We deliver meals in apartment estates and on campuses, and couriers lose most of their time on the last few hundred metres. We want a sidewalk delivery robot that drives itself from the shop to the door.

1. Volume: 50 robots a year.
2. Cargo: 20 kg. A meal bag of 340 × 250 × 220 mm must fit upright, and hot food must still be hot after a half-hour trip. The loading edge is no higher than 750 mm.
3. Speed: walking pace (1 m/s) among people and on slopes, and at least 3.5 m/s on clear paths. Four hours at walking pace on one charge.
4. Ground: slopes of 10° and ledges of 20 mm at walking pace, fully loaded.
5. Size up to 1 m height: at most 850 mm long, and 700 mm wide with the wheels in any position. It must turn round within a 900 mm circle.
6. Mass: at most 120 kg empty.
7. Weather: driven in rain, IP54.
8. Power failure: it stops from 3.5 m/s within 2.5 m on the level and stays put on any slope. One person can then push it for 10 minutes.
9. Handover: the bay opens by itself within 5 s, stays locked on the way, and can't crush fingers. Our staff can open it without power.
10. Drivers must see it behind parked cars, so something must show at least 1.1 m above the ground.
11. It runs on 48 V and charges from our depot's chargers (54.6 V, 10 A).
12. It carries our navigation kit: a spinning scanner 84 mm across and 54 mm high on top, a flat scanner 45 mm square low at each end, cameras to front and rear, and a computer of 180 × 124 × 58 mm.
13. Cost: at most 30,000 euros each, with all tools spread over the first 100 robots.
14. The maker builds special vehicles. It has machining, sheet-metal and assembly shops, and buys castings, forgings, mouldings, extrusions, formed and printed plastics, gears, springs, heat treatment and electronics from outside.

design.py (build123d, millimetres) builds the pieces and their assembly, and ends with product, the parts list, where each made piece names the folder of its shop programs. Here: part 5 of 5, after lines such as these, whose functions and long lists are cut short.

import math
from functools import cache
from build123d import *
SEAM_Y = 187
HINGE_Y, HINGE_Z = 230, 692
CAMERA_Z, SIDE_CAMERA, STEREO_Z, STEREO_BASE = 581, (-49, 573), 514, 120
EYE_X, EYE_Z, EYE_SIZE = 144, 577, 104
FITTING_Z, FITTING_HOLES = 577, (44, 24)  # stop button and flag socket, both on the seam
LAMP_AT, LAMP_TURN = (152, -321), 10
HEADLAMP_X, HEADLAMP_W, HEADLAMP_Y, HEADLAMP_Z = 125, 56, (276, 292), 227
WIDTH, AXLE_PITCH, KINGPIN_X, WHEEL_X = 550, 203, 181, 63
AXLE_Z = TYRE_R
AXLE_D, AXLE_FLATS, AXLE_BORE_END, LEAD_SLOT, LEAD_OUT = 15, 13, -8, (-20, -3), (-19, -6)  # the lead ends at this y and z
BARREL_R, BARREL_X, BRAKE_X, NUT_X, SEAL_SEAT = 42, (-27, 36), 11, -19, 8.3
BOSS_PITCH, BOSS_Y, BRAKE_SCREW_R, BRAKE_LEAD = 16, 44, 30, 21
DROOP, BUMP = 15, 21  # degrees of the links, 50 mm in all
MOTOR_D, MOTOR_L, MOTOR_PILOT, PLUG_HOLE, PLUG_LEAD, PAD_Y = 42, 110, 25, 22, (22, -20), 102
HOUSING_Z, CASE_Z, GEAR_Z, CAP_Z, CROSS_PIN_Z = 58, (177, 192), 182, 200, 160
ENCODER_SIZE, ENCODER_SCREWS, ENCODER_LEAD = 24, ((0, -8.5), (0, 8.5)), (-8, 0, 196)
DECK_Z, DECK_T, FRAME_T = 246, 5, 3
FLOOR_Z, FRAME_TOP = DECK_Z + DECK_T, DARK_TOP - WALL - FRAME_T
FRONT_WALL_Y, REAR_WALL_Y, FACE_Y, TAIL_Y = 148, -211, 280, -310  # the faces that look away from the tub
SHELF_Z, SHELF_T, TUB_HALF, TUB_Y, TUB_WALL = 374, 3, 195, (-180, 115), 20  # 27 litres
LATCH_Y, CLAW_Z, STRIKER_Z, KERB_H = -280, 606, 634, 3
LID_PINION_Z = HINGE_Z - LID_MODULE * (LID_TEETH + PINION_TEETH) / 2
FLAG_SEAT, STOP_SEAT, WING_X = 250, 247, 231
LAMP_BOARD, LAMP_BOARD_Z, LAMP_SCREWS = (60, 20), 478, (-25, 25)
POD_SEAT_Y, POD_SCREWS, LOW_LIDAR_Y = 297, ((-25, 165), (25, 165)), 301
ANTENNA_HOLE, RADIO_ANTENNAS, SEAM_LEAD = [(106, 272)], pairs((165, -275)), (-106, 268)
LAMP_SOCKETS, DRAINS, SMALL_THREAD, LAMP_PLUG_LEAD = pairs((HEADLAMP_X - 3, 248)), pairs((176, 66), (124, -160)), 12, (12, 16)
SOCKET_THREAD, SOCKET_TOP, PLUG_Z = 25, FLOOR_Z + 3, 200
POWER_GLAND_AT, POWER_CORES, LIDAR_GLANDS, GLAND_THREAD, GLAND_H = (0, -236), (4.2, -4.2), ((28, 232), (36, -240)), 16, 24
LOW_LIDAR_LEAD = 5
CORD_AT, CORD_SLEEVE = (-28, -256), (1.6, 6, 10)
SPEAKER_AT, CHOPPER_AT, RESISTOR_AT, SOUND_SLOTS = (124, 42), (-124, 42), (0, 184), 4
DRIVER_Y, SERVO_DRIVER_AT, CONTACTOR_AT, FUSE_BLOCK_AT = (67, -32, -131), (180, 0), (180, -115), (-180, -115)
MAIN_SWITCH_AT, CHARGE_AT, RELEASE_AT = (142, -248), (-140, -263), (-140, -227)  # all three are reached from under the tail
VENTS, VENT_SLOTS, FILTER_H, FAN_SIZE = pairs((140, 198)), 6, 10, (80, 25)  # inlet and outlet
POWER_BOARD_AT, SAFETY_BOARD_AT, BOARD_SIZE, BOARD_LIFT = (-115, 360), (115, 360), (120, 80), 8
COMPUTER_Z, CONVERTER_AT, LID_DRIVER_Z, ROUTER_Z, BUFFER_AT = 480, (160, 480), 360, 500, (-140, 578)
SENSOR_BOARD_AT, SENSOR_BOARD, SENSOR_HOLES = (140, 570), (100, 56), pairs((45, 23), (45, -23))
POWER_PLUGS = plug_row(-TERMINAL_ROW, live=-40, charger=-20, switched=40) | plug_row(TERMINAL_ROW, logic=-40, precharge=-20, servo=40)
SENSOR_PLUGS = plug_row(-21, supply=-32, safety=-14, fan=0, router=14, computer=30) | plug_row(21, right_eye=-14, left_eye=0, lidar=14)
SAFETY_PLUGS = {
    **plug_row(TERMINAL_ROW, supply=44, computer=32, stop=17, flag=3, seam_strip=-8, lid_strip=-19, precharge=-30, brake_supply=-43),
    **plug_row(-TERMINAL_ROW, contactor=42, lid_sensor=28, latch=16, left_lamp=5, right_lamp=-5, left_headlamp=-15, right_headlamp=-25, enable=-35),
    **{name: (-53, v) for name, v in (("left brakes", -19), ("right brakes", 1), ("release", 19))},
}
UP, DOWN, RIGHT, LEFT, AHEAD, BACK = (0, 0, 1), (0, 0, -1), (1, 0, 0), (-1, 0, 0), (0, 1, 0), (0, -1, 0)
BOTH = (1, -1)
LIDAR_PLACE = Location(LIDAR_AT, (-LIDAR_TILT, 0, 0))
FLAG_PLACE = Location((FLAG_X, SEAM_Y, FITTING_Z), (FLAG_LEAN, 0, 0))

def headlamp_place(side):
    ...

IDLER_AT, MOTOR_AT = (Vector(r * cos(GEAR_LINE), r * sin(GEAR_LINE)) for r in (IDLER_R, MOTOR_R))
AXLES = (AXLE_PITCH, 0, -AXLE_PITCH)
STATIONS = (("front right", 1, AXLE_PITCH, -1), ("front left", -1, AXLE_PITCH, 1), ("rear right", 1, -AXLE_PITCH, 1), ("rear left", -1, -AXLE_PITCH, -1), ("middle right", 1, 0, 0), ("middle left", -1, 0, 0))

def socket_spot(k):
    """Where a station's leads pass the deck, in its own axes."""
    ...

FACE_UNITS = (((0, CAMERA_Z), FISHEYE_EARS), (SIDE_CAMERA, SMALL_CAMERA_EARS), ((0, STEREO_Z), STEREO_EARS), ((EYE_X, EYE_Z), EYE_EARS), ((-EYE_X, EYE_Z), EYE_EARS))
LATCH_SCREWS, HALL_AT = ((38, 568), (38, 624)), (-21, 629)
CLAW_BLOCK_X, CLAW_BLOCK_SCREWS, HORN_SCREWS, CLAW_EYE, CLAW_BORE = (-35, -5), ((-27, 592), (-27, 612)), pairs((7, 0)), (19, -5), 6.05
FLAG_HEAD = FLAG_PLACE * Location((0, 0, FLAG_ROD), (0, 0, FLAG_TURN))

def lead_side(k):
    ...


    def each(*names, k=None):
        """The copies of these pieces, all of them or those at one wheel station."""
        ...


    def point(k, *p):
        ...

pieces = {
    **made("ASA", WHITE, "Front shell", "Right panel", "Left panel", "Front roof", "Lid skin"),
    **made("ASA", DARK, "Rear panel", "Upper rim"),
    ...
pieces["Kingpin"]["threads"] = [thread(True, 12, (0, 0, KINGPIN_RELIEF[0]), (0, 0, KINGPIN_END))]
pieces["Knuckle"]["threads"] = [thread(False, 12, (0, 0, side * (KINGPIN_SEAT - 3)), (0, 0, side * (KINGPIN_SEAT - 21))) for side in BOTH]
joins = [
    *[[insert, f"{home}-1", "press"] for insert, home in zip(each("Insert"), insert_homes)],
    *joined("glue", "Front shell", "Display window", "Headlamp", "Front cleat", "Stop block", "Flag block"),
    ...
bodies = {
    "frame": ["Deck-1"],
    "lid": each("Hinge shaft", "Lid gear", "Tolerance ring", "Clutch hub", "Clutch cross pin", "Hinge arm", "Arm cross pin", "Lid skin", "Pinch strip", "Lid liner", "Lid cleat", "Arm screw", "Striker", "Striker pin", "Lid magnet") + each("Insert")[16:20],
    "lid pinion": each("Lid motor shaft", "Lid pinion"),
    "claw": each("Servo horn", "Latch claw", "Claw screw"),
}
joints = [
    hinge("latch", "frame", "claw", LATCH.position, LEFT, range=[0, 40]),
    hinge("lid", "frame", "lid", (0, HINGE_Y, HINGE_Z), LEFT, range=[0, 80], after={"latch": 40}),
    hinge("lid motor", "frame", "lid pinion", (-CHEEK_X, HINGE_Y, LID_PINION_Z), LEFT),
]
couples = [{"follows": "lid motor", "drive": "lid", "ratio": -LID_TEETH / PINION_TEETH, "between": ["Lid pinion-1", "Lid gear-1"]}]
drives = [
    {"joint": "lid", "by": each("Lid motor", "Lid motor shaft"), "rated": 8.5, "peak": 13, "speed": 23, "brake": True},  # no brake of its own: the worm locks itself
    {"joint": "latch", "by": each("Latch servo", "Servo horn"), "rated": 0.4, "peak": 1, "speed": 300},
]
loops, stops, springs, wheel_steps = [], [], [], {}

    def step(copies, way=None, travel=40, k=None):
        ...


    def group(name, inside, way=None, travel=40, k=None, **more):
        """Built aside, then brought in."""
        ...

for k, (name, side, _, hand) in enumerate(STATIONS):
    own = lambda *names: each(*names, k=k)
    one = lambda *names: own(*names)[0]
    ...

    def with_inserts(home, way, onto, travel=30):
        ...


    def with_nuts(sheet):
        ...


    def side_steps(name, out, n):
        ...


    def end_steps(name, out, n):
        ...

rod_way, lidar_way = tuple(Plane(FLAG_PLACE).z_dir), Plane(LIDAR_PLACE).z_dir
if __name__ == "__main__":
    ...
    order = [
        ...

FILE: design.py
        *group("top", [
            step("Top frame-1"),
            step("Upper rim-1", UP),
            step(each("Rim sleeve"), UP),
            *group("latch", [
                *with_nuts("Tail plate-1"),
                step("Lid sensor-1", AHEAD),
                step("Lid sensor screw-1", BACK),
                step(["Fisheye camera-2", "Fisheye lens-2"], BACK),
                step(each("Tail camera screw"), AHEAD),
                step("Rear lens seal-1", BACK, 50),
                *group("servo", [step("Latch bracket-1"), step(each("Latch servo", "Servo horn"), LEFT), step(each("Servo screw"), LEFT), step("Latch claw-1", LEFT), step(each("Claw screw"), LEFT)], AHEAD, 50),
                step(each("Latch screw"), AHEAD, 50),
                *group("claw block", [step("Claw block-1"), step("Claw pin-1", RIGHT)], LEFT, 90),
                step(each("Claw block screw"), BACK),
            ], DOWN, 40),
            step(each("Rim screw")[6:], UP),
            step(each("Lid gasket", "Hinge kerb", "Latch kerb", "Antenna", "Radio antenna"), UP),
            step("Tub gasket-1", DOWN),
            step("Right flank seal-1", RIGHT),
            step("Left flank seal-1", LEFT),
            step("Front rim seal-1", AHEAD, 100),
            step("Rear rim seal-1", BACK, 150),
        ], UP, 160),
        step(each("Rim screw")[:6], UP),
        *group("rear", [
            step("Rear panel-1"),
            step(each("Rear bezel", "Drip rail"), BACK),
            step(each("Right tail lens", "Left tail lens"), DOWN),
            step(each("Lamp board"), UP),
            step(each("Lamp screw"), UP),
            *with_inserts("Rear foot cleat", DOWN, AHEAD, 100),
            *with_inserts("Rear head cleat", UP, AHEAD, 100),
        ], BACK, 170),
        step(each("Shell screw")[2:4], DOWN, 20),
        step(each("Cleat screw"), UP),
        step("Hinge shaft-1", RIGHT, 100),
        step("Clutch hub-1", LEFT),
        step("Clutch cross pin-1", UP),
        step("Tolerance ring-1", LEFT),
        step("Lid gear-1", LEFT),
        step("Hinge arm-1", RIGHT),
        step("Hinge arm-2", LEFT),
        step(each("Arm cross pin"), UP),
        *group("lid", [
            step("Lid skin-1"),
            step("Lid liner-1", DOWN, 90),
            step("Pinch strip-1", DOWN),
            *with_inserts("Lid cleat", AHEAD, DOWN, 80),
            *group("striker", [step("Striker-1"), step("Striker pin-1", RIGHT), step("Lid magnet-1", LEFT)], DOWN, 60),
        ], path=[[0, -5, -0.4], [0, -10.5, 0], [0, 0, 100]]),
        step(each("Arm screw"), AHEAD),
        *group("front roof", [step("Front roof-1"), step("Seam strip-1", (0, -1, -2), 80), *with_inserts("Roof cleat", DOWN, DOWN, 60)], UP, 80),
        step("Rim grommet-1", DOWN, 15),
        *group("lidar", [step("Lidar cradle-1"), step(each("Insert")[8:10], DOWN), step("Lidar-1", tuple(lidar_way)), step(each("Lidar screw"), tuple(-lidar_way), 20)], UP, 100),
        {"put": each("Roof screw")[:2], "path": [[0, 0, -25], [320, 0, 0]]},
        step(each("Roof screw")[2:], DOWN, 15),
        *group("front", [
            step("Front shell-1"),
            step(each("Headlamp"), DOWN),
            *with_inserts("Front cleat", DOWN, BACK, 130),
            *group("stop button", [step("Stop block-1"), step(each("Insert")[12:16:2], BACK), step(each("Stop button body", "Stop button head"), RIGHT, 50), step("Stop button nut-1", LEFT)], LEFT, 60),
            *with_inserts("Flag block", BACK, RIGHT),
            *group("window", [step("Display window-1"), step(each("Camera bezel", "Stereo bezel"), AHEAD)], UP, 190),
            *group("flag", [step("Flag socket-1"), step(each("Insert")[20], RIGHT), step("Flag rod-1", rod_way), step("Pennant-1", rod_way), step("Flag lamp-1", rod_way, 130)], LEFT, 40),
            step("Flag screw-1", RIGHT),
        ], AHEAD, 230),
        step(each("Wing screw"), BACK),
        step(each("Shell screw")[:2], DOWN, 20),
        step(each("Lamp plug"), DOWN, 12),
        *side_steps("Right", 1, 0),
        *side_steps("Left", -1, 1),
        *end_steps("Front", 1, 0),
        *end_steps("Rear", -1, 1),
    ]

    # ------------------------------------------------------------ wiring
    def cable(d, *corners, first="frame", carried=2):
        """A cable through these corners, each rounded to 3.2 diameters; so many of its points are carried by the body first, and the rest by the frame."""
        corners = [Vector(*c) for c in corners]
        ways = [(b - a).normalized() for a, b in zip(corners, corners[1:])]
        through = [(corners[0], ways[0])]
        for corner, before, after in zip(corners[1:], ways, ways[1:]):
            back = 3.2 * d * math.tan(math.radians(before.get_angle(after)) / 2)
            through += [(corner - before * back, before), (corner + after * back, after)]
        through.append((corners[-1], ways[-1]))
        return {"d": d, "finish": "black rubber", "through": [[first if n < carried else "frame", *spot] for n, spot in enumerate(through)]}

    def plugs(centre, places):
        """For a board on the front wall: the way out of one of its plugs, as far forward as y, and on from there to a height."""

        def way(name, y, z=None):
            x, height = centre[0] - places[name][0], centre[1] + places[name][1]
            return [(x, FRONT_WALL_Y + BOARD_LIFT + 6, height), (x, y, height), *([(x, y, z)] if z else [])]

        return way

    # Rails
    #   48 V, 110 A peak, 100 A fuse in the pack: battery -> main switch -> contactor -> fuse block, and minus to its bar, in 16 mm2.
    #   48 V switched: three wheel drivers (30 A peak, 40 A fuse, 6 mm2 each), two steering drivers (7 A peak, 10 A fuse each) and the brake chopper (21 A, 25 A fuse).
    #   When a full pack refuses the braking current, the chopper holds this bar at 56 V. Its resistor takes 1160 W, which is the wheels' rated torque
    #   at 4 m/s, and the steepest slope gives 215 W. Its thermal switch goes to the front wheel driver, which then stops the robot on its brakes.
    #   48 V live behind the main switch, 20 A fuse: power board -> both converters (5 A each) and, through 22 ohm and the precharge relay, the switched bar (3 A).
    #   54.6 V 10 A from the charger: charge inlet -> 15 A fuse on the power board -> live rail. A service pack there revives a flat robot.
    #   24 V 7.5 A: servo converter -> lid driver, and -> release battery -> stop button -> both run relays or the release key -> all ten brakes (3.4 A, 5 A fuse).
    #   12 V 15 A: logic converter -> sensor board, with a fuse each for computer, safety board, lidar, eye panels, router and fan (9 A in all).
    #   The computer's GMSL ports feed the fisheye and signal cameras, its USB ports the stereo camera and both low lidars (11 W in all).
    #   5 V 2 A: regulator on the safety board -> its watchdog, the latch servo and the lid sensor.
    #   3.3 V: each steering driver -> its two angle boards.
    # Drives and sensors; all leads of a wheel unit end in its one plug under the deck, and hang in loops that stay slack at full lock and droop
    #   Each hub motor (15 A peak) with its Hall sensors and encoder: one 5.5 mm lead to the wheel driver of its axle.
    #   Each wheel brake (24 V 0.4 A): one 3 mm lead to the safety board, so that a rolling motor can't keep it open.
    #   Each steering motor (3.5 A peak) with its encoder: a 5 mm lead, and its angle board a 3 mm lead, to the steering driver of its side.
    #   Each steering brake (24 V 0.25 A): two cores of its motor's lead, which join the wheel brake's at the wheel socket.
    #   Lid motor (2.5 A stalled): lid driver, which lowers the lid with 0.4 A at most and raises it again when the pinch strip or the seam strip is pressed.
    #   Latch servo, lid sensor, both strips, all lamps, release switch, and the contactor's coil and mirror contact: safety board. Speaker: computer.
    #   CAN runs from the computer through the wheel drivers to the steering drivers, and to the lid driver; the enable line follows the same chain.
    # Stopping
    #   One contact of the stop button breaks the 24 V of all brakes and of every driver's safe-torque-off input itself, ahead of relays and release key.
    #   The other drops the contactor, the precharge relay and both run relays, whose contacts lie in series in that 24 V. So does the watchdog;
    #   computer and radio stay on. A restart needs the mirror contact closed and each run relay proved open, and precharges the drivers for half a second.
    #   The release key opens wheel and steering brakes, so that the wheels can be turned straight by hand and the robot pushed, and keeps the run relays off.
    #   It needs neither pack, converter nor computer: the release battery holds the brakes open for a quarter of an hour.
    power, safety, sensor = plugs(POWER_BOARD_AT, POWER_PLUGS), plugs(SAFETY_BOARD_AT, SAFETY_PLUGS), plugs(SENSOR_BOARD_AT, SENSOR_PLUGS)
    cables = []
    for k, (name, side, y, hand) in enumerate(STATIONS):
        h, socket, knuckle = lead_side(k), socket_spot(k), f"{name} knuckle"
        at = lambda x, v, z: point(k, x, h * v, z)
        rise = lambda dx, dy, *zs: [point(k, socket.X + dx, socket.Y + h * dy, z) for z in zs]
        wheel_loop = [at(-50, 20, 102), at(-84, 50, 100), at(-82, 116, 92), *rise(-3.6, 0, 165)] if hand else [at(-46, 26, 88), at(-60, 66, 82), *rise(-3.6, 0, 150)]
        brake_loop = [at(-44, 33, 90), at(-76, 58, 88), at(-70, 122, 86), *rise(0.5, 4.7, 160)] if hand else [at(-38, 38, 80), at(-54, 76, 76), *rise(0.5, 4.7, 150)]
        lane, above = 136 + 4 * AXLES.index(y), rise(0.5, 4.7, 298 - 2 * side, SOCKET_TOP)
        height = above[0][2]
        cables += [
            cable(5.5, *[point(k, WHEEL_X + LEAD_OUT[1], v, AXLE_Z) for v in (LEAD_OUT[0], 0)], at(-46, 0, AXLE_Z), *wheel_loop, *rise(-3.6, 0, PLUG_Z), first=knuckle, carried=4),
            cable(5.5, *rise(-3.6, 0, SOCKET_TOP, 274), *rise(63 - KINGPIN_X - socket.X, 0, 274)),
            cable(3, at(BRAKE_X, BRAKE_LEAD, AXLE_Z), at(-37, BRAKE_LEAD, AXLE_Z), *brake_loop, *rise(0.5, 4.7, PLUG_Z), first=knuckle),
            cable(3, *safety(name.split()[1] + " brakes", 184, height), (lane, 164, height), (lane, above[0][1], height), *above),
        ]
        if hand:
            driver = lambda v, z: (side * (SERVO_DRIVER_AT[0] - 26), math.copysign(v, y), z)
            plug = [at(MOTOR_AT.X - PLUG_LEAD[0] - v, MOTOR_AT.Y, CASE_Z[0] - MOTOR_L + PLUG_LEAD[1]) for v in (0, 28)]
            ahead = lambda x, v, z: [(side * x, v, z), (side * x, 36, z)]  # round speaker and chopper
            cables += [
                cable(5, *plug, at(-84, 138, 52), at(-100, 140, 105), at(-56, 118, 142), *rise(4.2, 0.5, 178, PLUG_Z), first=knuckle),
                cable(5, *rise(4.2, 0.5, SOCKET_TOP, 274), *(ahead(168, 72, 268) if y > 0 else [(side * 124, *driver(30, 268)[1:]), driver(30, 268)])),
                cable(3, at(*ENCODER_LEAD), at(-46, 0, ENCODER_LEAD[2]), at(-82, 56, 196), at(-76, 80, 160), *rise(1.5, -4.5, 170, PLUG_Z), first=knuckle),
                cable(3, *rise(1.5, -4.5, SOCKET_TOP, 265), *([(side * 138, 106, 263), *ahead(159, 66, 260)] if y > 0 else [driver(14, 263)])),
            ]

    def aft(name, x):
        """From a plug of the safety board through both cross walls, and up behind the rear one."""
        return [*safety(name, 180, 304), (x, 158, 304), (x, -240, 304), (x, -240, 400)]

    def arch(start, end, z):
        return [start, (*start[:2], z), (*end[:2], z), end]

    wall, run, top = FRONT_WALL_Y + 14, FRONT_WALL_Y + 58, FLOOR_Z + 31  # terminals of the converters, front of the computer, top of the drivers
    fuse = lambda u, v: (FUSE_BLOCK_AT[0] + u, FUSE_BLOCK_AT[1] + v, FLOOR_Z + 40)
    stud = lambda v: (CONTACTOR_AT[0], CONTACTOR_AT[1] + v, FLOOR_Z + 60)
    pack = lambda x, z: [(x, -209, 190), (x, POWER_GLAND_AT[1], 190), (x, POWER_GLAND_AT[1], z)]
    chopper = lambda u, v: (CHOPPER_AT[0] + u, CHOPPER_AT[1] + v, FLOOR_Z + 24)
    front_gland, rear_gland = LIDAR_GLANDS
    lidar_lead = [tuple((LIDAR_PLACE * Pos(0, v, -7)).position) for v in (-30, -76)] + [(33, 245, 712), (33, 245, 600)]
    cables += [
        # 48 V
        cable(7, *pack(POWER_CORES[0], 335), (*MAIN_SWITCH_AT, 335), (*MAIN_SWITCH_AT, FLOOR_Z + 45)),
        cable(7, (134, MAIN_SWITCH_AT[1] + 22, 286), (134, -196, 286), (170, -166, 286), (170, CONTACTOR_AT[1] - 28, 286)),
        cable(7, *arch(stud(14), fuse(-12, 14), 345)),
        cable(7, *pack(POWER_CORES[1], 304), (-95, -236, 284), (-95, -150, 284), (FUSE_BLOCK_AT[0] + 25, -150, 284)),
        cable(4, *arch(stud(-20), fuse(-12, -40), 336)),
        *[cable(8, *arch(fuse(12, v), (-35, y, top), 320)) for v, y in zip((20, 0, -20), DRIVER_Y)],
        *[cable(6, *power(name, 186, 284), (x, 158, 284), (x, 128, 284), (x, 40, z), (*end[:2], z), end) for name, x, z, end in (("live", -75, 332, fuse(12, -40)), ("switched", -140, 314, fuse(12, 40)))],
        cable(5, *power("charger", 184, 292), (-95, -120, 292), (-125, -190, 300), (-125, -225, 300), (*CHARGE_AT, 300), (*CHARGE_AT, DECK_Z + 20)),
        *[cable(4, *arch(fuse(0, v), (side * SERVO_DRIVER_AT[0], -15, FLOOR_Z + 22), 328)) for side, v in zip(BOTH, (30, 42))],
        cable(4, *power("servo", 190, 418), (-180, wall, 425), (-180, wall, 443)),
        cable(4, *power("logic", 228), (180, 228, 410), (180, wall, 420), (180, wall, 443)),
        cable(3, *power("precharge", 220), *safety("precharge", 220)[::-1]),
        cable(6, *arch(fuse(-12, 40), chopper(0, -16), 352)),
        cable(6, (CHOPPER_AT[0] + 26, 50, 266), (-76, 50, 266), (-76, 106, 262), (-66, 132, 280), (-66, 196, 290), (-66, 196, FLOOR_Z + 14)),
        cable(3, (CHOPPER_AT[0] + 26, 36, 266), (-63, 36, 266)),
        # 24 V and 12 V
        cable(3, (-140, wall, 443), (-140, wall, 424), (-140, 196, 412), (-12, 196, 385), (-12, 170, 385)),
        cable(4, (BUFFER_AT[0], wall, CONVERTER_AT[1] + 37), (BUFFER_AT[0], wall, BUFFER_AT[1] - 35)),
        cable(4, (-112, 180, BUFFER_AT[1] - 35), (-112, 180, 440), (-112, 218, 416), (120, 218, 416), *safety("brake supply", 200)[::-1]),
        cable(3, (0, 170, 385), (0, 240, 385), (-3.5, 240, LID_PINION_Z - 92)),
        cable(5, *sensor("supply", 200, 505), (SENSOR_BOARD_AT[0] - SENSOR_PLUGS["supply"][0], FRONT_WALL_Y + 32, 505)),
        cable(4, *sensor("computer", 185, 500), (90, 185, 500)),
        cable(4, *sensor("safety", 212, 440), *safety("supply", 212)[::-1]),

        cable(3, *sensor("fan", 236), (VENTS[0][0], 236, FLOOR_Z + FILTER_H + FAN_SIZE[1])),
        cable(3, *sensor("router", 206, 330), (64, 176, 296), (64, -234, 296), (40, -234, 420), (40, -234, ROUTER_Z - 40)),
        cable(3, *sensor("right eye", 225), (EYE_X, 256, EYE_Z + 3), (EYE_X, FACE_Y, EYE_Z + 3)),
        cable(3, *sensor("left eye", 215), (60, 266, 552), (-110, 266, 552), (-EYE_X, 256, EYE_Z + 3), (-EYE_X, FACE_Y, EYE_Z + 3)),
        cable(4, *lidar_lead),  # it forks into supply and Ethernet
        cable(3, lidar_lead[-1], (33, 245, 576), *sensor("lidar", 215)[::-1]),
        cable(3, lidar_lead[-1], (33, 245, 572), (33, 190, 566), (33, 190, 542)),
        # CAN and the stop circuit
        cable(3, (14, 185, 418), (14, 185, 380), (14, 170, 380)),
        cable(3, (46, 170, 418), (46, 170, 296), (46, 67, 296), (46, 67, top)),
        *[cable(4, *arch((20, y - 30, top), (20, y - 70, top), 298)) for y in DRIVER_Y[:2]],
        *[cable(4, (way * 63, 0, 262), (way * 154, 0, 262)) for way in BOTH],
        cable(3, *safety("enable", 190, 292), (52, 176, 292), (52, 90, 294), (52, 90, top)),
        cable(3, *safety("enable", 198), (14, 198, 340), (14, 170, 340)),
        cable(3, *safety("computer", 190, 418)),
        cable(5, *safety("stop", 196), (210, 196, 430), (216, 200, 340), (200, 256, 340), (186, 240, 520), (176, SEAM_Y, FITTING_Z), (STOP_SEAT - 36, SEAM_Y, FITTING_Z)),  # its loop lets the front shell come off
        cable(4, *safety("contactor", 180, 300), (73, -100, 300), (CONTACTOR_AT[0] - 28, -100, 300)),
        cable(4, *safety("release", 190, 304), (127, 164, 304), (127, -170, 304), (-132, -170, 306), (-136, -205, 304), (*RELEASE_AT, 300), (*RELEASE_AT, DECK_Z + 30)),
        # lamps and lid
        cable(1.5, *safety("flag", 210, 550), (-190, 216, 550), (-196, 236, 420), (-216, 206, 420), (-215, SEAM_Y, FITTING_Z - 6), tuple((FLAG_PLACE * Pos(0, 0, -6)).position), tuple((FLAG_HEAD * Pos(0, 0, 4)).position)),
        cable(3, *aft("lid sensor", 87), (70, -262, 552), (-50, -262, 552), (-50, -298, 630), (HALL_AT[0] - 6, -298, 630)),
        cable(3, *aft("latch", 99), (80, LATCH_Y, 585), (45, LATCH_Y, 585)),
        cable(2.5, (249, 186, 662), (234, 186, 662), (205, 186, 676), (140, HINGE_Y, HINGE_Z), (76, HINGE_Y, HINGE_Z), (66, HINGE_Y, 668), (38, HINGE_Y, 668), (38, HINGE_Y, 570), (104, 240, 500), *safety("lid strip", 206, 440)[::-1], first="lid", carried=5),  # it only twists, on the hinge's axis
        cable(2.5, (SEAM_LEAD[0], 273, 699), (SEAM_LEAD[0], 273, 678), (*SEAM_LEAD, 664), (*SEAM_LEAD, 620), (-96, 248, 470), (110, 248, 470), *safety("seam strip", 206, 440)[::-1]),
        # data
        cable(5, (58, 184, 418), (58, 184, 290), (58, -228, 290), (30, -228, 420), (30, -228, ROUTER_Z - 40)),
        cable(3, (0, TAIL_Y, CAMERA_Z), (0, -296, CAMERA_Z), (-70, -250, 560), (-52, -234, 302), (-52, 184, 302), (-52, 184, 418)),
        cable(LOW_LIDAR_LEAD, (0, 23 - LOW_LIDAR_Y, 136), (0, -246, 136), (*rear_gland, 200), (*rear_gland, 294), (20, -222, 294), (-46, -222, 294), (-46, 184, 294), (-46, 184, 418)),
        cable(LOW_LIDAR_LEAD, (0, LOW_LIDAR_Y - 23, 136), (0, 246, 136), (*front_gland, 200), (*front_gland, 380), (28, 195, 398), (28, 195, 418)),
        cable(2.5, (*ANTENNA_HOLE[0], FRAME_TOP), (*ANTENNA_HOLE[0], 625), (77, 190, 566), (77, 190, 542)),
        *[cable(3, (x, FACE_Y, z), (x, 262, z), (u, 246, w), (u, run, w)) for (x, z), (u, w) in zip([c for c, _ in FACE_UNITS], ((-36, 530), (-66, 530), (26, 490), (77, 520), (-77, 510)))],
        cable(3, (38, 190, 418), (38, 190, 278), (80, 170, 278), (80, 130, 284), (80, 80, 288), (*SPEAKER_AT, 288), (*SPEAKER_AT, FLOOR_Z + 24)),
        # a cord that draws the claw open by hand; its end hangs behind the rear end wall
        cable(1.5, *[(0, LATCH_Y + CLAW_EYE[0], z) for z in (CLAW_Z - 11, 400)], (*CORD_AT, 300), (*CORD_AT, 225), first="claw", carried=1),
    ]
    for name, side, antenna, socket in zip(("right", "left"), BOTH, RADIO_ANTENNAS, LAMP_SOCKETS):
        lamp = (side * LAMP_AT[0], LAMP_AT[1] + 6)
        plug = [(socket[0] + side * (LAMP_PLUG_LEAD[0] + v), socket[1], DECK_Z - LAMP_PLUG_LEAD[1]) for v in (0, 13)]
        cables += [
            cable(3, *aft(f"{name} lamp", 115 + 5 * side), (lamp[0], -262, 505), (*lamp, 505), (*lamp, LAMP_BOARD_Z + 1.6)),
            cable(3, *safety(f"{name} headlamp", 226), (*socket, 310), (*socket, SOCKET_TOP)),
            cable(3, *plug, tuple((headlamp_place(side) * Pos(side * 22, HEADLAMP_Y[0], HEADLAMP_Z + 3)).position)),
            cable(3, (*antenna, FRAME_TOP), (*antenna, 610), (side * 30, -226, 575), (side * 30, -226, ROUTER_Z + 40)),
        ]

    spin = {f"{name} steering": -hand * math.degrees(math.atan2(AXLE_PITCH, KINGPIN_X)) for name, _, _, hand in STATIONS if hand}
    bumps = [{f"{name} suspension": BUMP * (y == axle) for name, _, y, _ in STATIONS} for axle in (*AXLES, None)]
    product = {
        "name": "Dilly sidewalk delivery robot",
        "yearly": 50,
        "pieces": pieces,
        "bodies": bodies,
        "joins": joins,
        "joints": joints,
        "loops": loops,
        "stops": stops,
        "couples": couples,
        "springs": springs,
        "drives": drives,
        "rolls": {"along": AHEAD, "wheels": [[f"{name} wheel", tyre] for (name, *_), tyre in zip(STATIONS, each("Tyre"))]},
        "cables": cables,
        "order": order,
        "tools": [{"on": "Cargo tub-1", "at": [0, sum(TUB_Y) / 2, SHELF_Z + TUB_WALL], "payload_kg": 20}],
        "carries": [{"on": ["Cargo tub-1"], "newtons": 200}],
        "show": [
            *[{"move": {"roll": AXLE_PITCH * (n + 1), **bump}, "seconds": 0.5, "steady": True} for n, bump in enumerate(bumps)],
            {"move": spin, "seconds": 0.8},
            {"move": {**dict.fromkeys(spin, 0), "latch": 40}, "seconds": 0.8},
            {"move": {"lid": 80}, "seconds": 1.5},
            {"light": True, "seconds": 0.5},
            {"move": {"lid": 0}, "seconds": 1.2},
            {"move": {"latch": 0}, "seconds": 0.3},
        ],
        "spec": {"grams": 108000, "volts": 48, "ip": 54},
    }
